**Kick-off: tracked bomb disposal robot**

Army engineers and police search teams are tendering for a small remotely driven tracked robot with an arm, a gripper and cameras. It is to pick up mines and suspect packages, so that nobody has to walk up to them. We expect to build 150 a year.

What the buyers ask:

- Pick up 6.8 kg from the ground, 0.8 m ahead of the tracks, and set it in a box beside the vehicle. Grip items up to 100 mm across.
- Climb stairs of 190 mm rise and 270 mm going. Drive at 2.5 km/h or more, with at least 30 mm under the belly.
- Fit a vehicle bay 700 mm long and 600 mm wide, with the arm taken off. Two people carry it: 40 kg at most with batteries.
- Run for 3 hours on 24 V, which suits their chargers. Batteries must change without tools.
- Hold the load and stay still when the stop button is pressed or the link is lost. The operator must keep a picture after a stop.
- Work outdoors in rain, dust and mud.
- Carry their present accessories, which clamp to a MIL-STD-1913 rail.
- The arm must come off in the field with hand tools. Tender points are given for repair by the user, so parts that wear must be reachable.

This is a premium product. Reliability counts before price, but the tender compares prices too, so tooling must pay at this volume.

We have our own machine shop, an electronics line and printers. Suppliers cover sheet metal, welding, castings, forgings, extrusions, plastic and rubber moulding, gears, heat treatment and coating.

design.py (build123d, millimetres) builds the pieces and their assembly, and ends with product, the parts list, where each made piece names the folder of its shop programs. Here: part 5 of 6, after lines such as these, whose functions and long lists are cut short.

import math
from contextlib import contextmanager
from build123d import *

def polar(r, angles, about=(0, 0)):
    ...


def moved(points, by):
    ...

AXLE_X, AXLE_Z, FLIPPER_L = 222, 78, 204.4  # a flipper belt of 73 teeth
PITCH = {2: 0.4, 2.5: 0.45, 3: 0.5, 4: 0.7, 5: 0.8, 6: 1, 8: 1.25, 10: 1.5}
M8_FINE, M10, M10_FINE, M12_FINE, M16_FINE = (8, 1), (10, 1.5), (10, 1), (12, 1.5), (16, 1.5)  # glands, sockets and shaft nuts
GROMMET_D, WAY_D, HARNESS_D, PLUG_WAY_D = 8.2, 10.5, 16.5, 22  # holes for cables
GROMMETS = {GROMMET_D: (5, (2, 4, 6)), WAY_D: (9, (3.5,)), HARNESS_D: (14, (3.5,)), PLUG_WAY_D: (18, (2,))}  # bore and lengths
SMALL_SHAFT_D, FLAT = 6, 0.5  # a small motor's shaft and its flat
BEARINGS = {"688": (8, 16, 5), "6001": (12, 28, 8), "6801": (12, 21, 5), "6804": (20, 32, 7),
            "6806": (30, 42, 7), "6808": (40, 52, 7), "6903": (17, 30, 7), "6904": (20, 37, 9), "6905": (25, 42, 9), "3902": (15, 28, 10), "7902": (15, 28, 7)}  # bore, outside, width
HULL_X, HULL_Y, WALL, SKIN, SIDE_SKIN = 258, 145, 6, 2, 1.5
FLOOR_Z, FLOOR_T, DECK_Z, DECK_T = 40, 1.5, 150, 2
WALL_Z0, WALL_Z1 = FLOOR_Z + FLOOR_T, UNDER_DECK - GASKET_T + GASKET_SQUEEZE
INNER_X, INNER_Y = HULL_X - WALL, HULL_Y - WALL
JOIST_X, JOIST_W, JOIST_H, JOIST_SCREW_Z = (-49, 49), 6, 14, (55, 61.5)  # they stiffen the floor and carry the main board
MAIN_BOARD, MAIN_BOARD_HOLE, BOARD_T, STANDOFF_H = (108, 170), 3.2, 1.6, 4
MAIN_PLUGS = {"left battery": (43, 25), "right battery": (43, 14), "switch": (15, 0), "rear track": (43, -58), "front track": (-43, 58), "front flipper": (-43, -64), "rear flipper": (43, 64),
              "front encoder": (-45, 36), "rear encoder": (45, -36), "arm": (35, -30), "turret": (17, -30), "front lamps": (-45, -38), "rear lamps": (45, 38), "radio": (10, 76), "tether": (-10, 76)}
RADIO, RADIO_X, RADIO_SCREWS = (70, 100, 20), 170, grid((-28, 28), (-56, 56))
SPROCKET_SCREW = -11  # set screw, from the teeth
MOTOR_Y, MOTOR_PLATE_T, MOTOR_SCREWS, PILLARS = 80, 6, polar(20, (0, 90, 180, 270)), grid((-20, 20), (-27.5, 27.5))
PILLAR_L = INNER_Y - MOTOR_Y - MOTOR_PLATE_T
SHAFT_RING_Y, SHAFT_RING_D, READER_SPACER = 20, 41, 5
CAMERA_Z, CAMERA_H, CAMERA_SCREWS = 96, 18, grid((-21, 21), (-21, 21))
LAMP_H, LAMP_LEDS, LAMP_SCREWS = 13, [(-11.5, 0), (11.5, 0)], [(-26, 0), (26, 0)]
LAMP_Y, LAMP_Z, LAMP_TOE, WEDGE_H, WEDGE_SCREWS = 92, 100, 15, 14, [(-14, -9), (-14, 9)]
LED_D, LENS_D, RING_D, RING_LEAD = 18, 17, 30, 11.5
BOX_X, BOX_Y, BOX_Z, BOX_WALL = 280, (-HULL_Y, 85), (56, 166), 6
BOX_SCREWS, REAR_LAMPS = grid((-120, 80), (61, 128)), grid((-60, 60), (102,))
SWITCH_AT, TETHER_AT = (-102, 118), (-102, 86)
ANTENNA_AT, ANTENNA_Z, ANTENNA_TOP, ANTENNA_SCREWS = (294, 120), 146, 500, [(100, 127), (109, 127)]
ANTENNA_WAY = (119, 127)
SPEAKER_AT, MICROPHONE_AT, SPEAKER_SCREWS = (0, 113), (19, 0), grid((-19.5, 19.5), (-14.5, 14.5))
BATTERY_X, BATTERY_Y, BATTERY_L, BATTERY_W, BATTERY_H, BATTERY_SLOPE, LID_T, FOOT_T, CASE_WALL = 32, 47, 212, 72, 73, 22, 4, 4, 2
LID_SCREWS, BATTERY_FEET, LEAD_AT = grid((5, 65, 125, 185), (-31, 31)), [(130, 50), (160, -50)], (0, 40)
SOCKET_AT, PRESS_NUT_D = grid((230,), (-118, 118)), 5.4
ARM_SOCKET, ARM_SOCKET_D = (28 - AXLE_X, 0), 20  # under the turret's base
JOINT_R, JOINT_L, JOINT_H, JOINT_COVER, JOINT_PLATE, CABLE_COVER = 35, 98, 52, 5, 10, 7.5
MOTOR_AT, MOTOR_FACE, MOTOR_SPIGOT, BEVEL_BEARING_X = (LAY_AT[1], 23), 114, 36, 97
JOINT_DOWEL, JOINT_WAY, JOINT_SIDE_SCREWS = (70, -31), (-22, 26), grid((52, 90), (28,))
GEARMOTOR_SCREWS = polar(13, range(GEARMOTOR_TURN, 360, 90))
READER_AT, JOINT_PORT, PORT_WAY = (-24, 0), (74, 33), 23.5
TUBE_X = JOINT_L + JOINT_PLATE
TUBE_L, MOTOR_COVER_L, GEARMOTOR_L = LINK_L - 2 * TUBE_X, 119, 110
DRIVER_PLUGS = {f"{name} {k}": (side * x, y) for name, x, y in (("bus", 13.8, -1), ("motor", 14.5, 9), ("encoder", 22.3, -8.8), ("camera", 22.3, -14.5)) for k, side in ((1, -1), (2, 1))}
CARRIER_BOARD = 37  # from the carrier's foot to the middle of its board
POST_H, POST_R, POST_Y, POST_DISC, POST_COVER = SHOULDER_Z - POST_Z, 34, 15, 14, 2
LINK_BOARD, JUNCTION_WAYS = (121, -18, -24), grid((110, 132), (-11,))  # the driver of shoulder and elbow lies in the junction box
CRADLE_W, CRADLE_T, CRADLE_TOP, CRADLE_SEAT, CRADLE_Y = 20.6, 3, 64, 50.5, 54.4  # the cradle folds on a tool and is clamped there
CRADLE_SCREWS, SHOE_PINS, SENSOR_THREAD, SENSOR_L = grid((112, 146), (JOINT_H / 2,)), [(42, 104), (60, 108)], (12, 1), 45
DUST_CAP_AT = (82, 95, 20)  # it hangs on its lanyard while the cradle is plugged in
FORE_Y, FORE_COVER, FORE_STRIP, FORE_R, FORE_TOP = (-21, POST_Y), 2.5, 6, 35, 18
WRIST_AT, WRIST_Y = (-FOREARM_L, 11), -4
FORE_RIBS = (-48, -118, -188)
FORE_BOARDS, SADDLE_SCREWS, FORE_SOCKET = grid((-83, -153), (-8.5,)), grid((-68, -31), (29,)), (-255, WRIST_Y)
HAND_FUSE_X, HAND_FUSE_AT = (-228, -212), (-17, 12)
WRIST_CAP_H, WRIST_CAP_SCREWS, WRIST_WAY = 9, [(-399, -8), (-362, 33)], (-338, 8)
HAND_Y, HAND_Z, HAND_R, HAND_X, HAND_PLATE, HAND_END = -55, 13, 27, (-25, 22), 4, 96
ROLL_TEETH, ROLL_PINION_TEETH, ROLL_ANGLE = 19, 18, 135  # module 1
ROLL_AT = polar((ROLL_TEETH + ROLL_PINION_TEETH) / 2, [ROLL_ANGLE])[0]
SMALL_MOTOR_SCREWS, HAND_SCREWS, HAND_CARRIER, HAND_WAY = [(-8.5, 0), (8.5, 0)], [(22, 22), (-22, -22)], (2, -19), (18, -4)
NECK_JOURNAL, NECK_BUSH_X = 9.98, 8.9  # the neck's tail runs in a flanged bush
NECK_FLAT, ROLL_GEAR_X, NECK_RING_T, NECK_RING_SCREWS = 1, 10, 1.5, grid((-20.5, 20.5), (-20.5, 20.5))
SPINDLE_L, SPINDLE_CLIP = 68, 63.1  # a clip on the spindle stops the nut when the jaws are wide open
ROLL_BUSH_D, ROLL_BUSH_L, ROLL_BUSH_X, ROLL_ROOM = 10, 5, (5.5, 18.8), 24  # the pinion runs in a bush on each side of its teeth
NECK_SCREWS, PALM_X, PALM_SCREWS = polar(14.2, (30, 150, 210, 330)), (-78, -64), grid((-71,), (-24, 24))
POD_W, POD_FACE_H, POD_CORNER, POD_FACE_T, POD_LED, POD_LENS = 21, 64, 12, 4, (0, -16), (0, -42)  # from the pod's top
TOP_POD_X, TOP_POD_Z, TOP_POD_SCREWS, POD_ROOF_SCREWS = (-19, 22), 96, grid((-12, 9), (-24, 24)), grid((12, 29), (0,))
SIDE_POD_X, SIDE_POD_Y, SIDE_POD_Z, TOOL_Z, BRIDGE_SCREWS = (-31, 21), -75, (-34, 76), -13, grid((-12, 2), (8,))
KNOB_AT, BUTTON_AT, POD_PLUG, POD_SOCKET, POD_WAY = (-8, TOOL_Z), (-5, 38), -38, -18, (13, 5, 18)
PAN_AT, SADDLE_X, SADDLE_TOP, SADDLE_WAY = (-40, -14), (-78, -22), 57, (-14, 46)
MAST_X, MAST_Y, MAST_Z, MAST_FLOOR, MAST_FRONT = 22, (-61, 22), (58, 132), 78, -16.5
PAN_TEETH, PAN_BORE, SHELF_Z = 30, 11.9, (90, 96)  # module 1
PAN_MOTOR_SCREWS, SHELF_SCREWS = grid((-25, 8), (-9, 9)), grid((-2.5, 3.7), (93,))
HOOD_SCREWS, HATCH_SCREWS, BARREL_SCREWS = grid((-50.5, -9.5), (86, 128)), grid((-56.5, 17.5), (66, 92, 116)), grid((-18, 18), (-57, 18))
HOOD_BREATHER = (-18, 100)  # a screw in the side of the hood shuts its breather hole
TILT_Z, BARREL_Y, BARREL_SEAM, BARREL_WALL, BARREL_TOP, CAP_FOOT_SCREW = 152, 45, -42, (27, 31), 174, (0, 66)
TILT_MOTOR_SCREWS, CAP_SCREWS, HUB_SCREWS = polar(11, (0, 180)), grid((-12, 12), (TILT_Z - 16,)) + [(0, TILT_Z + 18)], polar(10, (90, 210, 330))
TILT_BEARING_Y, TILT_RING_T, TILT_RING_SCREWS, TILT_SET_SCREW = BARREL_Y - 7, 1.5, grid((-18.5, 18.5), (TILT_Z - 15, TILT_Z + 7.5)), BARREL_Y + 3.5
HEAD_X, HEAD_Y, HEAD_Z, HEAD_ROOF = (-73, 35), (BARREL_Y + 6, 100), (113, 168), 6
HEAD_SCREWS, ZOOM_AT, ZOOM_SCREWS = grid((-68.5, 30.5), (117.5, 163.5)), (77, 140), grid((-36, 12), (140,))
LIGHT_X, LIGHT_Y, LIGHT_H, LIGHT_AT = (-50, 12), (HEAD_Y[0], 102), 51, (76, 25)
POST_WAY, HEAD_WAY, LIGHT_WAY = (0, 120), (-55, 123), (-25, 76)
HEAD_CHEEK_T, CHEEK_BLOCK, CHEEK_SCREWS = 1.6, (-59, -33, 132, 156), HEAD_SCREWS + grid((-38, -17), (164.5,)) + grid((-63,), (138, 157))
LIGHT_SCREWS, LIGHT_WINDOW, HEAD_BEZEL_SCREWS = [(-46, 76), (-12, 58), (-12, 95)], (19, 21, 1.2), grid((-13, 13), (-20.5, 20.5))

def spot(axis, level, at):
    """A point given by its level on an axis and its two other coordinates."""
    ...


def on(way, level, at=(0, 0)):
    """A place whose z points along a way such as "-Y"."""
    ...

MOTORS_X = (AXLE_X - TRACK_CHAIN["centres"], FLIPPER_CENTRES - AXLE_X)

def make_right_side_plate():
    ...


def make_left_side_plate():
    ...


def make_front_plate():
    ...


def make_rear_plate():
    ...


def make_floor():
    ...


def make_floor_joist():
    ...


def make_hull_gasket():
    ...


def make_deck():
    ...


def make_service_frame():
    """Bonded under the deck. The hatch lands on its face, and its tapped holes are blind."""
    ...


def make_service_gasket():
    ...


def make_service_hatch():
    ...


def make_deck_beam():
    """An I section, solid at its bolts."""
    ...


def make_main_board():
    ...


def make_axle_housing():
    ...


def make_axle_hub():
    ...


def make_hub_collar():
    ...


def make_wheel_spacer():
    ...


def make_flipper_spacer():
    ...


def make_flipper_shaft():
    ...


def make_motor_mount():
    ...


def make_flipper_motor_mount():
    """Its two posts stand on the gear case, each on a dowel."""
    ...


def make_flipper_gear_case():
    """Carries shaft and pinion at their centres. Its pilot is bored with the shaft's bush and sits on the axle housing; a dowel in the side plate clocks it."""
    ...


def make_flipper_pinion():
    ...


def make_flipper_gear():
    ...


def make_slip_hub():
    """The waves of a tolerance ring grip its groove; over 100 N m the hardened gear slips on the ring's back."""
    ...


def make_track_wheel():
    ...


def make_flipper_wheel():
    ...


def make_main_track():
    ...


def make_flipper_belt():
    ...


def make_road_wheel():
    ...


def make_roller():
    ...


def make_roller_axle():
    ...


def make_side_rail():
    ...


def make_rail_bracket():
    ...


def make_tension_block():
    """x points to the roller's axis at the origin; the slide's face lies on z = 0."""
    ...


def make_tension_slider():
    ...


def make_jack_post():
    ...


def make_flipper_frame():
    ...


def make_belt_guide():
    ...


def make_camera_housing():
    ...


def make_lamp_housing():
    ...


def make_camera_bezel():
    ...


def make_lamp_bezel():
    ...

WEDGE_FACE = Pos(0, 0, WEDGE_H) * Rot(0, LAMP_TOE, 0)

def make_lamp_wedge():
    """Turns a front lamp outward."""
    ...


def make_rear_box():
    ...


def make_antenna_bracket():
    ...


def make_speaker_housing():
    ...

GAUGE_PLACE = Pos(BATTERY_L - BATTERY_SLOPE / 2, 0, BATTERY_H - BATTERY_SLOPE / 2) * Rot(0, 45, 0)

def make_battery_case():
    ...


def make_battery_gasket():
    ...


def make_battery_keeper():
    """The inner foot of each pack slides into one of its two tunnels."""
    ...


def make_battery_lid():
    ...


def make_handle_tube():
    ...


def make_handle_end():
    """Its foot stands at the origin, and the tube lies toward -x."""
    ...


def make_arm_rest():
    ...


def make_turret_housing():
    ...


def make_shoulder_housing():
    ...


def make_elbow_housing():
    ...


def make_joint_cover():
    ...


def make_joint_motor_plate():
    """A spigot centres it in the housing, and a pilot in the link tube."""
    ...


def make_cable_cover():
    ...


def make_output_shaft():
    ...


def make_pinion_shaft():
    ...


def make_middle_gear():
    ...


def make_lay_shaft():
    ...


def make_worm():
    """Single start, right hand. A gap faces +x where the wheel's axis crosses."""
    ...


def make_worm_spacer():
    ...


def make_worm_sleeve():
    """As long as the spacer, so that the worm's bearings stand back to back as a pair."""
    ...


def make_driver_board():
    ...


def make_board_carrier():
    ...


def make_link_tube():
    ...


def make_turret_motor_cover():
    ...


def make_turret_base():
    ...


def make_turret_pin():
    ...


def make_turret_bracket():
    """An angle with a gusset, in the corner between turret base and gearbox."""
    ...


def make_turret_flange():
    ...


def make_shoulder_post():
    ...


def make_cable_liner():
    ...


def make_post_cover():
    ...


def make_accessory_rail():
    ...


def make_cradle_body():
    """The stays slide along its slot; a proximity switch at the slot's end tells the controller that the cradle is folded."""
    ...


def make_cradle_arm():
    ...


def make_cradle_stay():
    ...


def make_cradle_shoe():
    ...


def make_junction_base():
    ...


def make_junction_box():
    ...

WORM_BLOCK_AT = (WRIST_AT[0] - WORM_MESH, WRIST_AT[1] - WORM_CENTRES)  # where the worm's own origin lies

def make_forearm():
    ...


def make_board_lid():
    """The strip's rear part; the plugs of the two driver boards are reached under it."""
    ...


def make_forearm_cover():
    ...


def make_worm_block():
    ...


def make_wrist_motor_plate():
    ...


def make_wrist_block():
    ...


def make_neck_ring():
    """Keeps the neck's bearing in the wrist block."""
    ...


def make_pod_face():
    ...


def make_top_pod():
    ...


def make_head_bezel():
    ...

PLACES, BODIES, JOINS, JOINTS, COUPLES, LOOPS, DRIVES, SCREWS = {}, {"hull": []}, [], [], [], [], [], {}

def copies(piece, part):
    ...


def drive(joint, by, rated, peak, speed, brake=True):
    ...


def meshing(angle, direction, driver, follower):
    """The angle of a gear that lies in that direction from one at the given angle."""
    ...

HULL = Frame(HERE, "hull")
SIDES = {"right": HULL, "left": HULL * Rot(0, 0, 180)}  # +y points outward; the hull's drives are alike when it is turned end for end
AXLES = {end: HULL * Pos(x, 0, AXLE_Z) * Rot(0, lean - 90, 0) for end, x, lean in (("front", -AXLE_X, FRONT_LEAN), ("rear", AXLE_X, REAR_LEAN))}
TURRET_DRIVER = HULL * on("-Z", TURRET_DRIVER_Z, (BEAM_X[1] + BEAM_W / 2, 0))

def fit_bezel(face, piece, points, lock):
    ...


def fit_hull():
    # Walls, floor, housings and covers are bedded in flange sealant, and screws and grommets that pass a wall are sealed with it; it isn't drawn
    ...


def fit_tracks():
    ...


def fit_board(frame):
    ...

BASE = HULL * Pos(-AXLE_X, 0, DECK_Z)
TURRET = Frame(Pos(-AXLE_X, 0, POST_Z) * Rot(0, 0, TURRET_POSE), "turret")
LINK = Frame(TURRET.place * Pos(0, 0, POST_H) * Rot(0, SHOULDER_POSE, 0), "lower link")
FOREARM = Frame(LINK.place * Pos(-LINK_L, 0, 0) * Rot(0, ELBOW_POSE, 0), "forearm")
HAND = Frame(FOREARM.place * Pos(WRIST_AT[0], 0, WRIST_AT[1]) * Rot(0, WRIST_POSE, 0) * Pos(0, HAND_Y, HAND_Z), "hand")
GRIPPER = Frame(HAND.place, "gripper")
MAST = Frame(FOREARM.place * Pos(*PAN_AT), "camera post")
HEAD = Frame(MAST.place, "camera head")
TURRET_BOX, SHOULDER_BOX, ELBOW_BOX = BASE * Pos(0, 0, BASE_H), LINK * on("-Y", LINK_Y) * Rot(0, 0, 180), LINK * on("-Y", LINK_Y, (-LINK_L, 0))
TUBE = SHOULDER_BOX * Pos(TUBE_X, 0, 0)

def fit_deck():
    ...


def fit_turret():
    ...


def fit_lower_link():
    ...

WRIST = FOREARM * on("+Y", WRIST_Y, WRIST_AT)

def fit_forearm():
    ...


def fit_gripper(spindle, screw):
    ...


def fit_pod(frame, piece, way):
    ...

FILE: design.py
def fit_hand():
    axis, back = HAND * on("+X", 0), HAND_X[1] + HAND_PLATE
    roll = (axis * Pos(0, 0, -8)).joint("gripper roll", "gripper") * Pos(0, 0, 8)
    block = HAND.put("Wrist block")
    (axis * Pos(0, 0, NECK_BUSH_X)).put("Lay bush", travel=22, press=block)
    (axis * Pos(*ROLL_AT, ROLL_BUSH_X[0])).put("Roll bush", travel=20, press=block)
    with axis.group("neck", "-Z", 50):  # pressed into the block by a tube on the bearing's outer ring
        neck = roll.put("Neck")
        axis.bearing("6806", HAND_X[0], block, roll, neck, travel=50)
    face = HAND * on("-X", HAND_X[0])
    face.put("Neck ring", travel=45)
    face.screws("button", 3, 6, "+Z", NECK_RING_T, NECK_RING_SCREWS)
    fit_pod(HAND * Pos(TOP_POD_X[0], 0, TOP_POD_Z), "Top pod", "+Z")
    HAND.screws("cap", 3, 8, "+Z", HAND_R + 3, TOP_POD_SCREWS)
    HAND.screws("button", 3, 6, "+Z", TOP_POD_Z, moved(POD_ROOF_SCREWS, (TOP_POD_X[0], 0)), lock=False)
    (HAND * on("+X", TOP_POD_X[1], (0, TOP_POD_Z + POD_PLUG)) * Rot(0, 0, 90)).put("Pod plug", travel=10)
    with HAND.group("palm", "-X", 70):
        GRIPPER.put("Palm")
        face = GRIPPER * on("-X", PALM_X[1])
        spindle = face.joint("grip spindle")
        motor = face.unit("Grip motor", spindle, "Grip spindle", travel=70)
        drive("grip", motor, 600, 900, 4, brake=False)  # at the nut, on a thread that locks itself; at peak each jaw presses with 110 N when shut, 150 N at 50 mm and 360 N wide open
        face.screws("cap", 2, 10, "+Z", 6, SMALL_MOTOR_SCREWS)
    face.screws("cap", 3, 12, "+Z", 6, NECK_SCREWS)
    fit_gripper(spindle, motor[1])
    gear = (roll * Pos(0, 0, ROLL_GEAR_X)).put("Roll gear", travel=15)
    (roll * Pos(0, 0, 18)).put("Circlip 10", travel=8)
    with HAND.group("roll drive", "+X", 20):
        plate = (HAND * Pos(HAND_X[1], 0, 0)).put("Roll motor plate")
        (axis * Pos(*ROLL_AT, ROLL_BUSH_X[1])).put("Roll bush", "-Z", 8, press=plate)
        HAND.grommets(GROMMET_D, HAND_PLATE, "+X", back, [HAND_WAY, POD_WAY[1:]], plate)
        fit_board(HAND * Pos(back, *HAND_CARRIER))
        turning = (axis * Pos(*ROLL_AT, back)).joint("roll pinion") * Rot(0, 0, meshing(0, ROLL_ANGLE, ROLL_TEETH, ROLL_PINION_TEETH))
        face = axis * Pos(*ROLL_AT, back) * Rot(0, 0, ROLL_ANGLE - 90) * Rot(180, 0, 0)
        motor = face.unit("Roll motor", turning * Rot(180, 0, 0), "Roll motor shaft", travel=20)
        drive("gripper roll", motor, 2.5, 3.5, 120)
        face.screws("cap", 2, 5, "+Z", HAND_PLATE - 2.2, SMALL_MOTOR_SCREWS)
        pinion = (turning * Pos(0, 0, -back)).put("Roll pinion", "-Z", 15, glue=motor[1])
        COUPLES.append({"follows": turning.body, "drive": "gripper roll", "ratio": -ROLL_TEETH / ROLL_PINION_TEETH, "between": [pinion, gear]})
        ring = axis * Pos(0, 0, HAND_X[1])
        JOINS.append([ring.unit("Slip ring", ring.of(roll), "Slip ring rotor", "+Z", 15, glue=plate)[1], neck, "glue"])  # in silicone, which gives
    (HAND * Pos(back, 0, 0)).put("Wrist cover", "+X", 75)
    HAND.screws("cap", 3, 40, "+X", back + 30, HAND_SCREWS)

def fit_pan_tilt():
    fixed = MAST.of(FOREARM)
    (fixed * Pos(0, 0, 68)).joint("camera pan", "camera post")
    saddle = FOREARM.put("Camera saddle")
    FOREARM.screws("button", 4, 16, "-Y", FORE_Y[0] - FORE_COVER - 5, SADDLE_SCREWS)
    (FOREARM * on("-X", SADDLE_X[0], SADDLE_WAY)).put("Cable gland")
    spindle = fixed.put("Pan spindle", press=saddle)
    with MAST.group("camera post", travel=35):
        post = MAST.put("Camera post")
        MAST.grommets(GROMMET_D, 6, "+Y", MAST_Y[1], [POST_WAY], post)
        MAST.bearing("6801", MAST_Z[0] + 0.5, post, fixed, spindle, "-Z", 10)
        MAST.bearing("6801", MAST_FLOOR - 5, post, fixed, spindle, "+Z", 65)
    gear = (fixed * Pos(0, 0, MAST_FLOOR)).put("Pan gear", travel=60, press=spindle)
    with MAST.group("pan drive", travel=55):
        shelf = MAST.put("Motor shelf")
        turning = (MAST * Pos(0, -PAN_TEETH, SHELF_Z[1])).joint("pan pinion") * Rot(0, 0, meshing(0, -90, PAN_TEETH, PAN_TEETH))
        face = MAST * on("-Z", SHELF_Z[1], (0, -PAN_TEETH))
        motor = face.unit("Pan motor", turning * Rot(180, 0, 0), "Pan motor shaft", travel=20)
        drive("camera pan", motor, 0.95, 1.5, 50, brake=False)
        face.screws("flat", 3, 10, "+Z", SHELF_Z[1] - SHELF_Z[0], PAN_MOTOR_SCREWS)
        pinion = (turning * Pos(0, 0, MAST_FLOOR - SHELF_Z[1])).put("Pan pinion", "-Z", 12, glue=motor[1])
        COUPLES.append({"follows": turning.body, "drive": "camera pan", "ratio": 1, "between": [pinion, gear]})
        ring = MAST * Pos(0, 0, SHELF_Z[0])
        JOINS.append([ring.unit("Slip ring", ring.of(fixed), "Slip ring rotor", "+Z", 15, glue=shelf)[1], spindle, "glue"])
    MAST.screws("button", 3, 10, "-X", -MAST_X, SHELF_SCREWS)
    (MAST * Pos(-MAST_X, 0, 0)).put("Motor hood", "-X", 55)
    MAST.screws("button", 2.5, 8, "-X", -MAST_X - 3, HOOD_SCREWS, 80, lock=False)
    (MAST * Pos(-MAST_X, -PAN_TEETH, 0)).screws("tapping", 2.2, 6.5, "-Y", -22, [HOOD_BREATHER])
    hatch = MAST * on("+X", MAST_X)
    hatch.put("Post hatch", travel=10)
    hatch.screws("button", 3, 8, "+Z", 2, HATCH_SCREWS, lock=False)
    axis = MAST * on("+Y", 0, (0, TILT_Z))
    tilt = (axis * Pos(0, 0, BARREL_Y - 4)).joint("camera tilt", "camera head", range=(-90, 45)) * Pos(0, 0, 4 - BARREL_Y)
    housing = MAST.put("Tilt barrel")
    MAST.screws("cap", 3, 35, "+Z", BARREL_TOP - 13, BARREL_SCREWS[1::2], lock=False)
    face = axis * Pos(0, 0, BARREL_WALL[0])
    motor = face.unit("Tilt motor", face.of(tilt), "Tilt motor shaft", travel=115)
    drive("camera tilt", motor, 2, 3, 45, brake=False)
    axis.screws("cap", 3, 8, "+Z", BARREL_WALL[1], TILT_MOTOR_SCREWS)
    with axis.group("tilt hub", travel=20):
        axis.bearing("6804", TILT_BEARING_Y, housing, tilt, tilt.put("Tilt hub"), "-Z", 12)
        (tilt * on("-Z", TILT_BEARING_Y)).put("Circlip 20", travel=6)
    tilt.screws("set", 3, 10, "+X", SMALL_SHAFT_D / 2 - FLAT + 10, [(0, TILT_SET_SCREW)])
    (MAST * on("-Y", BARREL_Y + TILT_RING_T)).put("Tilt ring", "-Z", 10)
    MAST.screws("button", 2.5, 8, "+Y", BARREL_Y + TILT_RING_T, TILT_RING_SCREWS, lock=False)
    MAST.put("Barrel end", "-Y")
    MAST.screws("cap", 3, 35, "+Z", BARREL_TOP - 13, BARREL_SCREWS[::2], lock=False)
    cap = MAST * on("-Y", MAST_Y[0])
    cap.put("Barrel cap", travel=10)
    cap.screws("cap", 2.5, 30, "+Z", 2, CAP_SCREWS, lock=False)
    cap.screws("button", 2.5, 8, "+Z", 2, [CAP_FOOT_SCREW], lock=False)
    with HEAD.group("head shell", "+Y"):
        head, cheek = HEAD.put("Camera head"), HEAD * on("-Y", HEAD_Y[0])
        cheek.put("Head cheek", travel=10)
        cheek.screws("button", 2.5, 8, "+Z", HEAD_CHEEK_T, CHEEK_SCREWS, lock=False)
    tilt.screws("button", 3, 6, "+Z", HEAD_Y[0] + 3, HUB_SCREWS)
    HEAD.put("Zoom camera", "-X", 10, "+Y")
    HEAD.grommets(GROMMET_D, 4, "-Y", HEAD_Y[0], [HEAD_WAY], head)
    (HEAD * on("+X", HEAD_X[1], ZOOM_AT)).put("Infrared ring", travel=8, glue=head)
    fit_bezel(HEAD * on("+X", HEAD_X[1], ZOOM_AT), "Head bezel", HEAD_BEZEL_SCREWS, False)
    (HEAD * on("-Y", HEAD_Y[1] + 2)).put("Head cover", "-Z", 10)
    HEAD.screws("button", 2.5, 8, "+Y", HEAD_Y[1] + 2, HEAD_SCREWS, lock=False)
    HEAD.screws("button", 3, 6, "+Y", HEAD_Y[1] + 2, ZOOM_SCREWS)
    light = HEAD * Pos(0, 0, HEAD_Z[1])
    (light * on("+X", LIGHT_X[1], LIGHT_AT)).put("LED lamp", travel=12, glue=light.put("Light box"))
    light.screws("cap", 3, 10, "+Z", 4, LIGHT_SCREWS, lock=False)
    (FOREARM * Pos(*FORE_SOCKET, FORE_TOP + 3)).put("Camera plug", travel=15)


def fit_robot():
    fit_hull()
    fit_deck()
    fit_turret()
    fit_tracks()
    fit_lower_link()
    fit_forearm()
    fit_pan_tilt()
    wire_hull()
    wire_arm()
    wire_hand()
    wire_pan_tilt()


# ================================================================ cables
CABLES = []
MAIN_TOP, HARNESS_Z, RADIO_Z = WALL_Z0 + JOIST_H + STANDOFF_H + BOARD_T, 111, 136
BUS_D, HAND_BUS_D, SLIP_RING_L = 4.5, 4, 24
ARM_LEAD_D, BATTERY_LEAD_D = 3, 4  # single fine-stranded leads of 2.5 and 4 mm2
# On the arm, cables that pass bare metal outside the liners wear a woven polyester sleeve; it isn't drawn


def cable(d, *legs):
    """Legs are a frame and corner points in it. Each corner is bent to a radius of three diameters or more, or less where its runs are short."""
    corners = [(frame.body, Vector(frame.point(*p))) for frame, *points in legs for p in points]
    runs = [b[1] - a[1] for a, b in zip(corners, corners[1:])]
    needs = [0] + [math.tan(math.radians(a.get_angle(b)) / 2) for a, b in zip(runs, runs[1:])] + [0]
    through = [(*corners[0], runs[0])]
    for k, (body, corner) in enumerate(corners[1:-1], 1):
        radius = min(3.4 * d if d < 5 else 9 * d, *[runs[i].length / (needs[i] + needs[i + 1] + 1e-9) for i in (k - 1, k)])
        for side, run in ((-1, runs[k - 1]), (1, runs[k])):
            point = corner + run.normalized() * side * radius * needs[k]
            if (point - through[-1][1]).length > 0.5 < (point - corners[-1][1]).length:
                through.append((body, point, run))
    through.append((*corners[-1], runs[-1]))
    CABLES.append({"d": d, "finish": "black rubber", "through": [[body, [round(v, 2) for v in at], [round(v, 3) for v in run.normalized()]] for body, at, run in through]})


def to_main(plug, z=HARNESS_Z, off=(0, 0)):
    at = moved([MAIN_PLUGS[plug]], off)[0]
    return HULL, (*at, z), (*at, MAIN_TOP)


def to_radio(side, y):
    return HULL, *[(RADIO_X + side * (RADIO[0] / 2 + off), y, RADIO_Z) for off in (20, 0)]


def to_driver(board, plug, side):
    x, y = DRIVER_PLUGS[plug]
    return board, (x + 8 * side, y, 12), (x, y, BOARD_T)


def back(leg):
    return leg[0], *leg[:0:-1]


def wire_hull():
    for (side, frame), sign, socket, (near, far) in zip(SIDES.items(), (1, -1), SOCKET_AT[::-1], (("front", "rear"), ("rear", "front"))):
        pack, y = HULL * Pos(BATTERY_X, sign * BATTERY_Y, DECK_Z), socket[1]
        cable(7, (pack, (14, *LEAD_AT), (-44, *LEAD_AT)), (HULL, (-6, sign * 84, 246), (70, sign * 96, 252), (132, sign * 96, 206), (160, y, 204), (178, y, 204)))
        cable(BATTERY_LEAD_D, (pack, (14, -16, 62), (7, -3, 62), (7, 6, 62)))  # plus goes through the pack's fuse into its lead
        cable(BATTERY_LEAD_D, (pack, (8.5, 12, 50), (10, 2, LEAD_AT[1] + 2)))
        cable(2, (pack * GAUGE_PLACE, (0, 0, -6), (0, 0, -20)))
        for pole in (-3, 3):
            cable(BATTERY_LEAD_D, (HULL, (socket[0], y + pole, DECK_Z - 12), (socket[0], y + pole, 121), (130, sign * 70 + pole, 121)), to_main(f"{side} battery", 121, (-sign * pole, 0)))
        y, z = SWITCH_AT[0] + 2.2 * sign, SWITCH_AT[1]
        cable(BATTERY_LEAD_D, (HULL, (BOX_X - 12, y, z), (200, y, z), (185 + 2 * sign, y + 52, 116)), to_main("switch", 114, (3 * sign, 0)))
        cable(7, (frame, (MOTORS_X[0], -62, AXLE_Z + 24), (MOTORS_X[0], -62, 128)), to_main(f"{far} track", 128))
        cable(4, (frame, (MOTORS_X[1], -72, AXLE_Z + 24), (MOTORS_X[1], -72, 114)), to_main(f"{near} flipper", 114))
        cable(2, (frame, (2 - INNER_X, SHAFT_RING_Y, AXLE_Z + 10), (2 - INNER_X, SHAFT_RING_Y, 110)), to_main(f"{near} encoder", 110))
        voice = frame * on("+Y", HULL_Y, SPEAKER_AT)
        cable(2, (voice, (-1, 0, 14.5), (-1, 0, -30)), to_radio(-1, sign * 42))
        cable(1, (voice, (*MICROPHONE_AT, 20), (*MICROPHONE_AT, 1.5), (1.2, 0, 1.5), (1.2, 0, -28)), to_radio(-1, sign * 45))
        for x, _ in LAMP_LEDS:
            wedge = HULL * Rot(0, 0, 180) * on("+X", HULL_X, (-sign * LAMP_Y, LAMP_Z)) * Rot(0, 0, 90 + 90 * sign)
            cable(1.5, (wedge * WEDGE_FACE, (x / 2, 0, LAMP_H - 8)), (wedge, (x / 8, 0, 2), (x / 8, 0, -11)), (HULL, (-240, sign * 76 + x / 8, 113)), to_main("front lamps", 113))
            lamp = HULL * on("+X", BOX_X, (sign * REAR_LAMPS[1][0], REAR_LAMPS[1][1])) * Rot(0, 0, 90)
            cable(1.5, (lamp, (x / 2, 0, LAMP_H - 8), (x / 8, 0, -18), (x / 8, 0, -40)), (HULL, (200, sign * 55, 110 + x / 8)), to_main("rear lamps", 110 + x / 8))
    cable(3, (HULL, (BOX_X - 12, *TETHER_AT), (262, -102, 94), (262, -102, 112.5), (240, -102, 113), (225, -50, 117), (110, 50, 117)), to_main("tether", 117))
    cable(3, (HULL, (-HULL_X, 0, CAMERA_Z), (-242, 0, CAMERA_Z), (-205, -26, 112), (0, -26, 112)), to_radio(-1, -26))
    cable(3, (HULL, (BOX_X, 0, CAMERA_Z), (238, 0, CAMERA_Z)), to_radio(1, 0))
    cable(4, back(to_main("radio", RADIO_Z)), to_radio(-1, 30))
    cable(2, (HULL, (*ANTENNA_AT, ANTENNA_Z - 12), (*ANTENNA_AT, ANTENNA_WAY[1]), (245, *ANTENNA_WAY)), to_radio(1, 40))


def to_link(plug, z, out=0, across=-4):
    """From a level in the link tube through one of its two grommets to the board in the junction box."""
    x, y = DRIVER_PLUGS[plug]
    at = moved([JUNCTION_WAYS[x > 0]], (out * math.copysign(1, x), across))[0]
    return TUBE, (*at, z), (*at, -6), (LINK_BOARD[0] + x, LINK_BOARD[1] + y, LINK_BOARD[2] + BOARD_T)


def tray(off):
    """From a gearbox's hollow shaft under its cable cover to the link tube; off: how far a lead lies beside the bus cable."""
    y, z = JOINT_WAY
    x, lane, level = 91 + abs(off), y + 0.4 * off, z - 6 - abs(off)
    return [(-3, off, 30), (-3, off, -3), (16, off - 14, -3), (60, y + 0.8 * off, -1.5), (x, lane, -1.5), (x, lane, level), (120, lane, level)]


def wire_trunk(d, off, near, far):
    """The bus cable or one drive lead, from the main board through the arm's socket and the hollow joints to the wrist's board."""
    x, lead = ARM_SOCKET[0], abs(off)
    grommet = (1.5 + off / 2, 1.5) if off else (0, -4)
    cable(d, back(to_main("arm", HARNESS_Z, (0, off))), (HULL, *[(u - lead, 0.4 * off, z) for u, z in ((-114, HARNESS_Z - lead), (x, HARNESS_Z - lead), (x, DECK_Z - 12))]))
    cable(d, (BASE, (14, off, 11), (-2, off, 11)), (TURRET, (off, 0, 0), (off, 0, 28), (off, -10, 52), (off, -10, POST_H + 2), (off, 20, POST_H + 2)), (SHOULDER_BOX, *tray(off)),
          to_link("bus 1", 8 if off else 22, *grommet))
    cable(d, back(to_link("bus 2", 22, *grommet)), (ELBOW_BOX, (MOTOR_FACE + GEARMOTOR_L + 14, JOINT_WAY[0] + 0.4 * off, 22 - lead), *tray(off)[::-1]),
          (FOREARM, (2, 20, off), (2, -18, off), (-50, lead - 16, 0.4 * off - 5)), to_driver(near, "bus 2", 0.6))
    cable(d, back(to_driver(near, "bus 1", -0.5)), (FOREARM, (FORE_RIBS[1], -16 - lead / 2, 0.9 * off - 4)), to_driver(far, "bus 2", 0.5))


def wire_arm():
    y, z = JOINT_WAY
    tail, (x, _) = MOTOR_FACE + GEARMOTOR_L, ARM_SOCKET
    out = [(91, y, 4), (91, y, z - 6), (120, y, z - 6)]
    reader = [(READER_AT[0], -10, 2), (-20, -14, -2), (-4, -25, -2), (60, -25.5, 2.5), (89, y, 1.5), (89, y, z), (120, y, z)]
    turret = TURRET_DRIVER * Pos(CARRIER_BOARD, 0, 0)
    near, far = (FOREARM * on("-Y", FORE_Y[1] - 8, at) for at in FORE_BOARDS)
    cable(BUS_D, back(to_main("turret")), to_driver(turret, "bus 2", 0))
    for d, across, start in ((3, -5, back(to_driver(turret, "motor 1", -0.3))), (2, 5, back(to_driver(turret, "encoder 1", -0.3)))):
        cable(d, start, (HULL, (-114, across, HARNESS_Z), (x, across, HARNESS_Z), (x, across, DECK_Z - 12)))
    for d, off in ((BUS_D, 0), (ARM_LEAD_D, -4), (ARM_LEAD_D, 4)):
        wire_trunk(d, off, near, far)
    cable(2, (TURRET_BOX, *reader[:2], (0, -20, -8), (22, -10, -8)))
    cable(3, (TURRET_BOX, (38, -6, -8), (70, y, -8), (91, y, -8), *out, (tail - 6, y - 2, z - 6), (tail - 6, MOTOR_AT[0] - 14, MOTOR_AT[1])))
    for k, box, side, turn in ((1, SHOULDER_BOX, 1, tail - 20), (2, ELBOW_BOX, -1, tail + 12)):
        cable(2, (box, *reader, (turn, y - 4, z - 7)), to_link(f"encoder {k}", 12, 4, -3))
        cable(3, (box, (tail, *MOTOR_AT), (tail + 10, *MOTOR_AT)), to_link(f"motor {k}", 5, -4, 1))
        cable(2, (box, *[(u, side * v, JOINT_PORT[1]) for u, v in ((JOINT_PORT[0], JOINT_R - 6), (JOINT_PORT[0], PORT_WAY), (tail + 7, PORT_WAY))], (tail + 7, -side * 14, 36)), to_link(f"camera {k}", 14, -4, -3))
    cable(5, (TUBE, (9.5, CRADLE_Y + 30, JOINT_H / 2), (9.5, 114, JOINT_H / 2)), (SHOULDER_BOX, (JOINT_PORT[0], 118, JOINT_PORT[1]), (JOINT_PORT[0], JOINT_R - 6, JOINT_PORT[1])))
    cable(1, (SHOULDER_BOX, (JOINT_PORT[0] + 7, JOINT_R + 3, JOINT_PORT[1] - 4), (92, JOINT_R + 5, DUST_CAP_AT[2]), DUST_CAP_AT))
    for k, plug in enumerate(("motor 1", "motor 2", "encoder 1", "encoder 2", "camera 1")):  # pan, tilt and zoom camera
        y, z = -19.5 + 2 * (k % 3), 1.5 - 2 * (k // 3)
        cable(2, back(to_driver(near, plug, 0)), (FOREARM, (-108, y, z), (-192, y, z), (-210, y + 6, z + 5), (FORE_SOCKET[0] + 10, y + 13.5, z + 4), (FORE_SOCKET[0], y + 13.5, FORE_TOP - 8)))
    for d, plug, z in ((4, "motor 1", -7), (2, "encoder 1", -4)):
        cable(d, (FOREARM, (WORM_BLOCK_AT[0] + TUBE_X + GEARMOTOR_L, -11, z), (-182, -12, z)), to_driver(far, plug, 0))
    (x, z), hand = WRIST_AT, HAND * Pos(HAND_X[1] + HAND_PLATE + CARRIER_BOARD, *HAND_CARRIER)
    cable(HAND_BUS_D, back(to_driver(far, "bus 1", -0.6)), (FOREARM, (-183, -15, -3), (-193, -16, -1), (-206, *HAND_FUSE_AT), (HAND_FUSE_X[1], *HAND_FUSE_AT)))
    cable(HAND_BUS_D, (FOREARM, (HAND_FUSE_X[0], *HAND_FUSE_AT), (-242, -17, 8), (-300, -12, 8), (WRIST_WAY[0] + 2.3, -4, 8), (WRIST_WAY[0] + 2.3, 20.3, 8), (x - 1.5, 20.3, z), (x - 1.5, 5, z)),
          (HAND, (-1.5, 32, -HAND_Z), (-1.5, 18.8, -HAND_Z), (8, HAND_WAY[0] + 0.5, HAND_WAY[1]), (30, *HAND_WAY)), (hand, (0, 12, 17), (*DRIVER_PLUGS["bus 2"], BOARD_T)))


def wire_hand():
    board = HAND * Pos(HAND_X[1] + HAND_PLATE + CARRIER_BOARD, *HAND_CARRIER)
    for plug, off in (("motor", 1.5), ("encoder", -1.5)):
        cable(2, (HAND, (88 - off, ROLL_AT[0], ROLL_AT[1] - 9), (88 - off, ROLL_AT[0], -2)), to_driver(board, f"{plug} 2", 0))
        cable(2, (HAND, (HAND_X[1] + SLIP_RING_L, off, 0), (54, 3 * off, 0)), to_driver(board, f"{plug} 1", 0))
    cable(2, (GRIPPER, (-6, 0, 0), (HAND_X[1] - 6, 0, 0)))
    top, side = HAND * Pos(TOP_POD_X[0], 0, TOP_POD_Z), HAND * Pos(SIDE_POD_X[0], SIDE_POD_Y, SIDE_POD_Z[1])
    for k, off in ((1, -1), (2, 1)):  # the second lead goes on to the side pod
        cable(2, back(to_driver(board, f"camera {k}", 0)), (HAND, (60, POD_WAY[1] + off, -4), (60, POD_WAY[1] + off, POD_WAY[2]), (POD_WAY[0], POD_WAY[1] + off, POD_WAY[2])),
              (top, (POD_WAY[0] - TOP_POD_X[0], POD_WAY[1] + off, POD_LENS[1] - 4), (14, 0, POD_LENS[1] - 4) if k == 1 else (TOP_POD_X[1] - TOP_POD_X[0] - 6, 0, POD_PLUG)))
    cable(1.5, (side, (SIDE_POD_X[1] - SIDE_POD_X[0] - 6, 0, POD_PLUG), (14, 0, POD_PLUG)))
    for pod in (top, side):
        cable(1.5, (pod, (14, 0, POD_PLUG + 2), (24, 0, POD_PLUG + 2), (24, *POD_LED), (3, *POD_LED)))
    cable(1.5, (side, (26, -14, POD_PLUG), (26, -4, POD_PLUG), (46, -2, POD_PLUG)))
    cable(1.5, (side, (46, 0, POD_SOCKET), (38, 0, POD_SOCKET), (38, 2, POD_PLUG), (46, 2, POD_PLUG)))
    cable(5, (top, (51, 0, POD_PLUG + 22), (53, 0, 6), (112, -8, 2), (112, -30, -44)), (side, (62, *polar(40, [30], (0, POD_PLUG))[0]), (62, *polar(22, [30], (0, POD_PLUG))[0])))


def wire_pan_tilt():
    (x, y), fixed, top = FORE_SOCKET, MAST.of(FOREARM), SHELF_Z[0] + SLIP_RING_L
    cable(6, (FOREARM, (x + 44, y, 58.5), (x + 62, y, 58.5), (-138, -10, 22), (-108, *SADDLE_WAY), (SADDLE_X[0] + 4, *SADDLE_WAY)))
    cable(3, (FOREARM, (SADDLE_X[0] + 4, *SADDLE_WAY), (-67, *SADDLE_WAY), (-55, PAN_AT[1], 36.6)), (fixed, (1, 0, 36.6), (0, 0, SHELF_Z[0] - 6)))
    for k in (-1, 1):  # to each motor, and to its encoder
        cable(1.5, (MAST, (3 * k, -2, top), (3 * k, -2, top + 6), (3 * k, -14, top + 6)))
        cable(1.5, (MAST, (k, -3, top), (k, -3, 126), (k, -51, 126), (k, -51, TILT_Z), (k, -43, TILT_Z)))
    cable(3, (MAST, (0, 1, top), (0, 1, POST_WAY[1]), (0, 36, POST_WAY[1]), (-30, 36, 96)), (HEAD, (-64, 36, 112), (HEAD_WAY[0], 36, HEAD_WAY[1]), (HEAD_WAY[0], 68, HEAD_WAY[1]), (-48, *ZOOM_AT)))
    cable(1, (HEAD, *[(x, ZOOM_AT[0] + RING_LEAD, ZOOM_AT[1]) for x in (HEAD_X[1] - 2, 24)]))
    cable(1.5, (HEAD, (*LIGHT_WAY, 158), (*LIGHT_WAY, HEAD_Z[1] + LIGHT_AT[1]), (LIGHT_X[1] - 7, LIGHT_AT[0], HEAD_Z[1] + LIGHT_AT[1])))


# ================================================================ materials and bought units
OLIVE, BLACK, HARD, PLASTIC = "#5c5c32 paint", "#1e2024 anodised", "#77756c hard anodised", "#232427 plastic"
MADE = {
    ("aluminium 6061-T6", OLIVE): ["Right side plate", "Left side plate", "Front plate", "Rear plate", "Turret housing", "Shoulder housing", "Elbow housing", "Joint cover",
                                   "Joint motor plate", "Forearm", "Link tube", "Turret bracket", "Post cover", "Forearm cover", "Board lid"],
    ("aluminium 7075-T6", OLIVE): ["Floor", "Deck", "Service hatch", "Turret flange", "Shoulder post"],
    ("aluminium 6061-T6", BLACK): ["Axle housing", "Side rail", "Rail bracket", "Tension block", "Lamp housing", "Antenna bracket", "Turret base", "Accessory rail",
                                   "Arm rest", "Junction base", "Wrist block", "Roll motor plate", "Palm", "Pod face", "Camera saddle", "Post hatch", "Barrel cap", "Head cover",
                                   "Neck ring", "Battery keeper", "Tilt ring", "Camera bezel", "Lamp bezel", "Head bezel"],
    ("aluminium 7075-T6", BLACK): ["Flipper frame", "Tension slider", "Neck", "Palm plate", "Outer link", "Inner link", "Push link", "Finger", "Tilt hub", "Wrist shaft", "Cradle arm", "Cradle stay"],
    ("aluminium 6061-T6", "aluminium"): ["Motor mount", "Hub collar", "Flipper spacer", "Worm spacer", "Worm sleeve", "Worm block", "Wrist motor plate", "Motor shelf", "Handle tube", "Service frame"],
    ("aluminium 7075-T6", "aluminium"): ["Axle hub", "Roller axle", "Pan spindle", "Pan pinion", "Deck beam", "Floor joist", "Flipper motor mount", "Flipper gear case", "Slip hub", "Jack post", "Turret pin"],
    ("aluminium 7075-T6", HARD): ["Flipper shaft"],
    ("HDPE", PLASTIC): ["Track wheel", "Flipper wheel", "Wheel spacer", "Road wheel", "Roller", "Belt guide", "Junction box"],
    ("acetal (POM)", "#1e2024 plastic"): ["Cradle body", "Cradle shoe", "Top pod", "Side pod", "Pod bridge", "Camera post", "Tilt barrel", "Barrel end", "Lamp wedge", "Wrist cap"],
    ("PC", "#1e2024 plastic"): ["Speaker housing", "Camera housing", "Camera head", "Light box", "Cable liner"],
    ("ABS", OLIVE): ["Rear box", "Cable cover"],
    ("ABS", PLASTIC): ["Battery case", "Battery lid"],
    ("ASA", PLASTIC): ["Handle end", "Board carrier", "Wrist cover", "Motor hood", "Head cheek"],
    ("ASA", "#5c5c32 plastic"): ["Turret motor cover"],
    ("rubber EPDM", "#2a2c30 rubber"): ["Main track", "Flipper belt", "Battery gasket", "Jaw pad"],
    ("foam", "#2a2c30 rubber"): ["Hull gasket", "Service gasket"],  # closed-cell EPDM
    ("alloy steel 42CrMo4", "blackened steel"): ["Worm"],
    ("case-hardening steel 16MnCr5", "blackened steel"): ["Output shaft", "Pinion shaft", "Middle gear", "Lay shaft", "Flipper pinion", "Flipper gear"],
    ("stainless steel 303", "stainless steel"): ["Roll pinion"],
    ("phosphor bronze", "bronze"): ["Spindle nut"],
    ("brass C360", "brass"): ["Roll gear", "Pan gear"],
    ("FR4", "green"): ["Main board", "Driver board"],
}


def tapped(points, m, start, end, axis="Z", pitch=None, male=False):
    return [{"male": male, "d": m, "pitch": pitch or PITCH[m], "from": list(spot(axis, start, p)), "to": list(spot(axis, end, p))} for p in points]


def stud(m, pitch, start, end):
    return tapped([(0, 0)], m, start, end, pitch=pitch, male=True)


def bought(name, material, finish, grams, threads=()):
    return {"bought": name, "material": material, "finish": finish, "grams": grams, **({"threads": threads} if threads else {})}


def gear_motor(piece, name, grams, threads, shaft_grams):
    return {piece: bought(name, "steel", "dark grey paint", grams, threads), f"{piece} shaft": bought(name, "steel", "steel", shaft_grams)}


OWN_BEARINGS = {"688": ("sealed ball bearing 688-2RS, 8 x 16 x 5", 4), "6001": ("sealed ball bearing 6001-2RS, 12 x 28 x 8", 21), "6904": ("sealed ball bearing 6904-2RS, 20 x 37 x 9", 37),
                "6806": ("sealed ball bearing 6806-2RS, 30 x 42 x 7", 26), "6905": ("sealed ball bearing 6905-2RS, 25 x 42 x 9", 42), "7902": ("angular contact ball bearing 7902, 15 x 28 x 7", 16),
                "6808": ("sealed ball bearing 6808-2RS, 40 x 52 x 7", 33), "3902": ("double-row angular contact ball bearing 3902-2RS, 15 x 28 x 10", 23)}
GRIP_DRIVE = "planetary gear motor 22 mm with thrust bearing and M6 spindle, 24 V 20 W, 240 rpm, 600 N, encoder"
SLIP_RING = "capsule slip ring 12.4 mm, 18 ways of 2 A"
BOUGHT = {
    **{f"Bearing {size} {ring} ring": bought(OWN_BEARINGS[size][0], "steel", "steel", OWN_BEARINGS[size][1] * share) if size in OWN_BEARINGS else {"bought": f"BEARING {size}"}
       for size in BEARINGS for ring, share in (("inner", 0.35), ("outer", 0.65))},
    **gear_motor("Track motor", "planetary gear motor 52 mm, 24 V 150 W, 18 to 1, 220 rpm, 5 N m, encoder, brake 0.4 N m, suppressed", 1050, tapped(MOTOR_SCREWS, 4, 0, -8), 35),
    **gear_motor("Flipper motor", "planetary gear motor 52 mm, 24 V 50 W, 546 to 1, 6.3 rpm, 40 N m, encoder, brake 0.2 N m, suppressed", 1050, tapped(MOTOR_SCREWS, 4, 0, -8), 35),
    **gear_motor("Arm motor", "planetary gear motor 32 mm, 24 V 50 W, 43 rpm, 8 N m, encoder, power-off brake 0.1 N m, suppressed", 390, tapped(GEARMOTOR_SCREWS, 3, 0, -6), 11),
    **gear_motor("Wrist motor", "planetary gear motor 32 mm, 24 V 80 W, 114 rpm, 5 N m, multi-turn absolute encoder, power-off brake 0.1 N m, suppressed", 420, tapped(GEARMOTOR_SCREWS, 3, 0, -6), 11),
    **gear_motor("Roll motor", "planetary gear motor 22 mm, 24 V 12 W, 21 rpm, 2.5 N m, multi-turn absolute encoder, power-off brake 0.02 N m, suppressed", 130, tapped(SMALL_MOTOR_SCREWS, 2, 0, -5), 3),
    **gear_motor("Tilt motor", "planetary gear motor 28 mm, 24 V 4 W, 7.5 rpm, 2 N m, absolute encoder on the output, suppressed", 160, tapped(TILT_MOTOR_SCREWS, 3, 0, -6), 6),
    **gear_motor("Pan motor", "worm gear motor 24 V 10 rpm, 1 N m, 46 x 32, shaft 6 mm, absolute encoder on the output, suppressed", 150, tapped(PAN_MOTOR_SCREWS, 3, 0, -5), 5),
    "Grip motor": bought(GRIP_DRIVE, "steel", "dark grey paint", 115, tapped(SMALL_MOTOR_SCREWS, 2, 0, -5)),
    "Grip spindle": bought(GRIP_DRIVE, "stainless steel", "stainless steel", 15, stud(6, 1, 10, SPINDLE_L)),
    **{f"{end} track chain": bought("drive chain ANSI 25, 60 links with connecting link", "steel", "steel", 53) for end in ("Front", "Rear")},
    "Hub sprocket": bought("sprocket 04C-1, 24 teeth, bore 30, keyway 6", "steel", "steel", 48),
    "Track motor sprocket": bought("sprocket 04C-1, 12 teeth, bore 12, keyway 4", "steel", "steel", 21, tapped([(0, SPROCKET_SCREW)], 4, -8.5, -6, "X")),
    "Tolerance ring": bought("tolerance ring AN 47 x 10, slips at 100 N m", "spring steel", "steel", 5) | {"flexible": True},
    "Bevel pinion": bought("case-hardened straight bevel pinion, module 1.25, 16 teeth, bore 8, keyway 2", "steel", "blackened steel", 25),
    "Bevel wheel": bought("case-hardened straight bevel wheel, module 1.25, 40 teeth, hexagon bore 11", "steel", "blackened steel", 85),
    "Worm wheel": bought("throated worm wheel in aluminium bronze CuAl11Fe6Ni6, module 2, 18 teeth, hexagon bore 17.2", "bronze", "bronze", 82),
    "Sprocket key": bought("parallel key DIN 6885-3 A 6 x 4 x 12", "steel", "steel", 2),
    "Slip hub key": bought("parallel key DIN 6885-1 A 6 x 6 x 32", "steel", "steel", 8.7),
    **{f"Circlip {d}": bought(f"shaft circlip DIN 471 {d} x {thick}", "spring steel", "blackened steel", grams) | {"flexible": True} for d, thick, grams in ((10, 1, 0.3), (15, 1, 0.7), (17, 1, 0.8), (20, 1.2, 1.3), (30, 1.5, 3.3))},
    "Hub seal": bought("rotary shaft seal 32 x 42 x 7, type AS with dust lip, nbr", "rubber NBR", "black rubber", 8),
    "Wear sleeve": bought("hard stainless wear sleeve for a shaft of 32, 8 long", "stainless steel", "stainless steel", 1.8),
    "Flipper bush": bought("flanged plain bush 20 x 23 x 16.5, flange 29, plastic", "plastic", "grey plastic", 3),
    "Seal bush": bought("plain bush 20 x 23 x 10, plastic", "plastic", "grey plastic", 1.5),
    "Toothed retaining ring": bought("self-locking toothed retaining ring for a bore of 28, stainless", "stainless steel", "stainless steel", 0.7) | {"flexible": True},
    **{f"{piece} cords": bought("endless woven aramid cord band 21 x 0.7", "fabric", "#2a2c30 rubber", grams) for piece, grams in (("Main track", 23), ("Flipper belt", 13))},
    "Pinion bush": bought("flanged steel-backed PTFE bush 12 x 14 x 7", "bronze", "bronze", 3),
    "Lay bush": bought("flanged steel-backed PTFE bush 10 x 12 x 7", "bronze", "bronze", 2.8),
    "Gear bush": bought("steel-backed PTFE bush 20 x 23 x 10", "bronze", "bronze", 7.5),
    "Roll bush": bought("steel-backed PTFE bush 8 x 10 x 5", "bronze", "bronze", 1),
    "Motor pillar": bought(f"aluminium spacer 10 x 5.3 x {PILLAR_L}", "aluminium", "aluminium", 7.9),
    "Reader spacer": bought("aluminium spacer 5 x 2.2 x 5", "aluminium", "aluminium", 0.2),
    "Standoff": bought("nylon spacer 6 x 3.2 x 4", "plastic", "white plastic", 0.1),
    "Large washer": bought("large washer ISO 7093 M5, 5.3 x 15 x 1.2, stainless", "stainless steel", "stainless steel", 1.5),
    "Joint O-ring": {"bought": "ORING 40x2"}, "Shaft O-ring": {"bought": "ORING 20x1.8"},
    "Spindle clip": {"bought": "DIN6799 4"}, "Axle nut with thread lock": {"bought": "ISO4032 M10", "finish": "stainless steel"},
    "Washer": {"bought": "ISO7089 M5"}, "Wall dowel": {"bought": "ISO2338 3x12"}, "Wrist dowel": {"bought": "ISO2338 5x10"},
    "Dowel": bought("hardened dowel pin ISO 8734 4 m6 x 8", "steel", "steel", 0.8),
    "Nut pin": {"bought": "ISO2338 4x20"}, "E-clip": {"bought": "DIN6799 3.2"},
    "Lid insert": {"bought": "INSERT M3x5"}, "Clinch nut": {"bought": "CLINCH M3"},
    "Press nut": bought("blind self-clinching nut M4, stainless", "stainless steel", "stainless steel", 2.5, tapped([(0, 0)], 4, -0.9, 7)),
    "Threaded bush": bought("screw-in threaded bush M6 in M10 x 1, 6 long", "brass", "nickel", 2, stud(*M10_FINE, 0, -6) + tapped([(0, 0)], 6, 0, -6)),
    **{f"Panel nut M{m}": bought(f"panel nut M{m} x 1.5", "brass", "nickel", m / 6, tapped([(0, 0)], m, 0, 3, pitch=1.5)) for m in (12, 16, 20)},

    "Thumb screw": bought("knurled thumb screw DIN 464 M4 x 12, stainless", "stainless steel", "stainless steel", 8, stud(4, 0.7, 0, -12)),
    "Clamp knob": bought("star knob 32, M6x12 stud, DIN 6336", "plastic", PLASTIC, 14, stud(6, 1, 0, -12)),
    **{f"Grommet {hole}x{length}": bought(f"push-in rubber cable bush for a hole of {hole}, {length} long", "rubber", "black rubber", 0.5)
       for hole, (_, lengths) in GROMMETS.items() for length in lengths},
    "Socket cap": bought("screw cap for the circular panel socket", "aluminium", "#3d4630 paint", 4, tapped([(0, 0)], 17, 0, 8, pitch=1)),
    "Dust cap": bought("dust cap 14 mm on a lanyard", "plastic", PLASTIC, 1),
    "Palm pin": bought("hardened headed hinge pin 4 with ring groove, grip 27", "stainless steel", "stainless steel", 3.4),
    "Link pin": bought("hardened headed hinge pin 4 with ring groove, grip 20.6", "stainless steel", "stainless steel", 2.8),
    "Hole plug": bought("rubber hole plug 9", "rubber", "black rubber", 0.3),
    "Encoder reader": bought("read head of an absolute magnetic encoder, 3.3 V, SSI", "plastic", "black plastic", 1),
    "Joint encoder ring": bought("absolute magnetic encoder ring 42, bore 25", "aluminium", "dark grey paint", 10),
    "Flipper encoder ring": bought("absolute magnetic encoder ring 41 on a hub, bore 20", "aluminium", "dark grey paint", 20, tapped([(0, -4)], 4, 15, 10, "X")),
    "Slip ring": bought(SLIP_RING, "plastic", "black plastic", 6), "Slip ring rotor": bought(SLIP_RING, "plastic", "black plastic", 1),
    "Radio": bought("video and data radio with three camera inputs, monitor output, run output and audio, 24 V 10 W", "aluminium", "aluminium", 180, tapped(RADIO_SCREWS, 3, 0, -5)),
    "Antenna base": bought("spring antenna base with M16 stud", "steel", "#1e2024 paint", 130, stud(16, 1.5, 0, -12)), "Antenna rod": bought("glass fibre rod antenna 2.4 GHz", "plastic", "#c9ced6 plastic", 60),
    "Battery cells": bought("LiFePO4 battery 12 V 11.1 Ah with protection board and thermistor, for two in series", "plastic", "blue plastic", 1150),
    "Vent membrane": bought("self-adhesive ePTFE vent membrane 12.7", "plastic", "white plastic", 0.1),
    "Pack fuse": bought("in-line holder with mini blade fuse, 32 V 30 A", "plastic", "black plastic", 5),
    "Hand fuse": bought("in-line resettable fuse, 30 V 2.5 A", "plastic", "black plastic", 2),
    "Cable gland": bought("cable gland M12 x 1.5", "plastic", PLASTIC, 5, stud(12, 1.5, 0, -8)),
    "Charge socket": bought("capped charging socket 16 mm, 24 V 10 A", "steel", "grey steel", 10),
    "Panel socket": bought("sealed circular panel socket M16, 4 poles, 60 V 20 A", "aluminium", "#3d4630 paint", 14, stud(16, 1.5, 0, -12) + stud(17, 1, 3, 11)),
    "Tether socket": bought("sealed circular panel socket M16, 8 poles, 60 V 5 A", "aluminium", "#3d4630 paint", 14, stud(16, 1.5, 0, -12) + stud(17, 1, 3, 11)),
    "Arm socket": bought("sealed blind-mate panel socket M20, 2 poles of 25 A and 18 of 5 A, 60 V", "aluminium", "#3d4630 paint", 16, stud(ARM_SOCKET_D, 1.5, 0, -12)),
    "Arm plug": bought("flanged blind-mate plug with floating insert, 2 poles of 25 A and 18 of 5 A, 60 V", "aluminium", "#3d4630 paint", 13),
    "Battery plug": bought("sealed angled circular plug, 4 poles, 60 V 20 A", "aluminium", "#3d4630 paint", 40, tapped([(0, 0)], 17, 0, 8, pitch=1)),
    "Camera socket": bought("sealed circular panel socket M12, 17 poles, 30 V 1.5 A", "brass", "nickel", 10, stud(12, 1.5, 0, -8) + stud(12, 1, 3, 11)),
    "Camera plug": bought("sealed angled circular plug M12, 17 poles, 30 V 1.5 A", "plastic", "#30362a paint", 20, tapped([(0, 0)], 12, 0, 8, pitch=1)),
    "Cradle switch": bought("flush inductive proximity sensor M12 x 1 with plug, range 4 mm on all metals, NPN open collector, 10 to 30 V 0.2 W", "brass", "nickel", 18, stud(*SENSOR_THREAD, 0, -16) + stud(*SENSOR_THREAD, 1, 9)),
    "Accessory plug": bought("sealed angled circular plug M12, 4 poles, 30 V 2 A", "plastic", PLASTIC, 15, tapped([(0, 0)], 12, 0, 8, pitch=1)),
    "Thumb nut": bought("knurled thumb nut DIN 466 M4, stainless", "stainless steel", "stainless steel", 7, tapped([(0, 0)], 4, 0, 9.5)),
    "Accessory lead": bought("slanted accessory connector 12 mm, 6 poles, 30 V 2 A", "plastic", PLASTIC, 10, stud(12, 1.5, 0, -6)),
    "Pod plug": bought("angled cable connector 8 mm, 6 poles, 30 V 1.5 A", "brass", "nickel", 6, stud(8, 1, 0, -6)),
    "Capped socket": bought("capped accessory socket 8 mm", "plastic", "#d8502c plastic", 3, stud(8, 1, 0, -6)),
    "Pod button": bought("sealed push button 8 mm for the pod's lamp", "stainless steel", "stainless steel", 4, stud(8, 1, 0, -7)),
    "Main switch": bought("sealed main switch M16, 32 V 25 A", "stainless steel", "grey steel", 22, stud(16, 1.5, 0, -12)),
    "Camera module": bought("sealed colour camera module 17 mm, 9 to 30 V 1 W", "glass", "#0c0e14 plastic", 9),
    "Infrared ring": bought("potted ring of 12 infrared LEDs, 24 V 1 W", "plastic", "#70747e plastic", 2),
    "LED lamp": bought("sealed LED lamp 18 mm with reflector, 24 V 1 W", "aluminium", "chrome", 4),
    "Zoom camera": bought("10x zoom block camera, 9 to 30 V 3 W", "plastic", "#0c0e14 plastic", 95, tapped(ZOOM_SCREWS, 3, HEAD_Y[1], HEAD_Y[1] - 6, "Y")),
    "Speaker": bought("weatherproof loudspeaker 28 x 5, 8 ohm, 0.5 W", "steel", "grey steel", 6),
    "Microphone": bought("waterproof microphone 4 mm with leads", "aluminium", "black plastic", 0.1),
}


if __name__ == "__main__":
    fit_robot()
    assembly = Compound(children=[
        *copies("Right side plate", make_right_side_plate()),  # Right side plate
        *copies("Left side plate", make_left_side_plate()),  # Left side plate
        *copies("Axle housing", make_axle_housing()),  # Axle housing
        *copies("Axle hub", make_axle_hub()),  # Axle hub
        *copies("Hub collar", make_hub_collar()),  # Hub collar
        *copies("Tension block", make_tension_block()),  # Tension block
        *copies("Jack post", make_jack_post()),  # Jack post
        *copies("Tension slider", make_tension_slider()),  # Tension slider
        *copies("Roller", make_roller()),  # Roller
        *copies("Roller axle", make_roller_axle()),  # Roller axle
        *copies("Side rail", make_side_rail()),  # Side rail
        *copies("Rail bracket", make_rail_bracket()),  # Rail bracket
        *copies("Road wheel", make_road_wheel()),  # Road wheel
        *copies("Speaker housing", make_speaker_housing()),  # Speaker housing
        *copies("Flipper gear case", make_flipper_gear_case()),  # Flipper gear case
        *copies("Flipper motor mount", make_flipper_motor_mount()),  # Flipper motor mount
        *copies("Flipper pinion", make_flipper_pinion()),  # Flipper pinion
        *copies("Flipper gear", make_flipper_gear()),  # Flipper gear
        *copies("Slip hub", make_slip_hub()),  # Slip hub
        *copies("Motor mount", make_motor_mount()),  # Motor mount
        *copies("Front plate", make_front_plate()),  # Front plate
        *copies("Camera housing", make_camera_housing()),  # Camera housing
        *copies("Lamp wedge", make_lamp_wedge()),  # Lamp wedge
        *copies("Lamp housing", make_lamp_housing()),  # Lamp housing
        *copies("Head bezel", make_head_bezel()),  # Head bezel
        *copies("Lamp bezel", make_lamp_bezel()),  # Lamp bezel
        *copies("Camera bezel", make_camera_bezel()),  # Camera bezel
        *copies("Rear box", make_rear_box()),  # Rear box
        *copies("Rear plate", make_rear_plate()),  # Rear plate
        *copies("Antenna bracket", make_antenna_bracket()),  # Antenna bracket
        *copies("Flipper shaft", make_flipper_shaft()),  # Flipper shaft
        *copies("Floor", make_floor()),  # Floor
        *copies("Floor joist", make_floor_joist()),  # Floor joist
        *copies("Main board", make_main_board()),  # Main board
        *copies("Hull gasket", make_hull_gasket()),  # Hull gasket
        *copies("Deck", make_deck()),  # Deck
        *copies("Service frame", make_service_frame()),  # Service frame
        *copies("Service gasket", make_service_gasket()),  # Service gasket
        *copies("Service hatch", make_service_hatch()),  # Service hatch
        *copies("Turret pin", make_turret_pin()),  # Turret pin
        *copies("Deck beam", make_deck_beam()),  # Deck beam
        *copies("Arm rest", make_arm_rest()),  # Arm rest
        *copies("Handle tube", make_handle_tube()),  # Handle tube
        *copies("Handle end", make_handle_end()),  # Handle end
        *copies("Battery case", make_battery_case()),  # Battery case
        *copies("Battery lid", make_battery_lid()),  # Battery lid
        *copies("Battery gasket", make_battery_gasket()),  # Battery gasket
        *copies("Battery keeper", make_battery_keeper()),  # Battery keeper
        *copies("Turret housing", make_turret_housing()),  # Turret housing
        *copies("Output shaft", make_output_shaft()),  # Output shaft
        *copies("Pinion shaft", make_pinion_shaft()),  # Pinion shaft
        *copies("Middle gear", make_middle_gear()),  # Middle gear
        *copies("Lay shaft", make_lay_shaft()),  # Lay shaft
        *copies("Joint cover", make_joint_cover()),  # Joint cover
        *copies("Worm", make_worm()),  # Worm
        *copies("Worm spacer", make_worm_spacer()),  # Worm spacer
        *copies("Worm sleeve", make_worm_sleeve()),  # Worm sleeve
        *copies("Joint motor plate", make_joint_motor_plate()),  # Joint motor plate
        *copies("Board carrier", make_board_carrier()),  # Board carrier
        *copies("Driver board", make_driver_board()),  # Driver board
        *copies("Turret motor cover", make_turret_motor_cover()),  # Turret motor cover
        *copies("Turret base", make_turret_base()),  # Turret base
        *copies("Turret bracket", make_turret_bracket()),  # Turret bracket
        *copies("Turret flange", make_turret_flange()),  # Turret flange
        *copies("Cable liner", make_cable_liner()),  # Cable liner
        *copies("Shoulder post", make_shoulder_post()),  # Shoulder post
        *copies("Track wheel", make_track_wheel()),  # Track wheel
        *copies("Wheel spacer", make_wheel_spacer()),  # Wheel spacer
        *copies("Main track", make_main_track()),  # Main track
        *copies("Flipper frame", make_flipper_frame()),  # Flipper frame
        *copies("Belt guide", make_belt_guide()),  # Belt guide
        *copies("Flipper spacer", make_flipper_spacer()),  # Flipper spacer
        *copies("Flipper wheel", make_flipper_wheel()),  # Flipper wheel
        *copies("Flipper belt", make_flipper_belt()),  # Flipper belt
        *copies("Shoulder housing", make_shoulder_housing()),  # Shoulder housing
        *copies("Link tube", make_link_tube()),  # Link tube
        *copies("Elbow housing", make_elbow_housing()),  # Elbow housing
        *copies("Cable cover", make_cable_cover()),  # Cable cover
        *copies("Junction base", make_junction_base()),  # Junction base
        *copies("Junction box", make_junction_box()),  # Junction box
        *copies("Accessory rail", make_accessory_rail()),  # Accessory rail
        *copies("Cradle body", make_cradle_body()),  # Cradle body
        *copies("Cradle arm", make_cradle_arm()),  # Cradle arm
        *copies("Cradle stay", make_cradle_stay()),  # Cradle stay
        *copies("Cradle shoe", make_cradle_shoe()),  # Cradle shoe
        *copies("Post cover", make_post_cover()),  # Post cover
        *copies("Forearm", make_forearm()),  # Forearm
        *copies("Worm block", make_worm_block()),  # Worm block
        *copies("Wrist motor plate", make_wrist_motor_plate()),  # Wrist motor plate
        *copies("Forearm cover", make_forearm_cover()),  # Forearm cover
        *copies("Board lid", make_board_lid()),  # Board lid
        *copies("Wrist block", make_wrist_block()),  # Wrist block
        *copies("Neck ring", make_neck_ring()),  # Neck ring
        *copies("Top pod", make_top_pod()),  # Top pod
        *copies("Pod face", make_pod_face()),  # Pod face
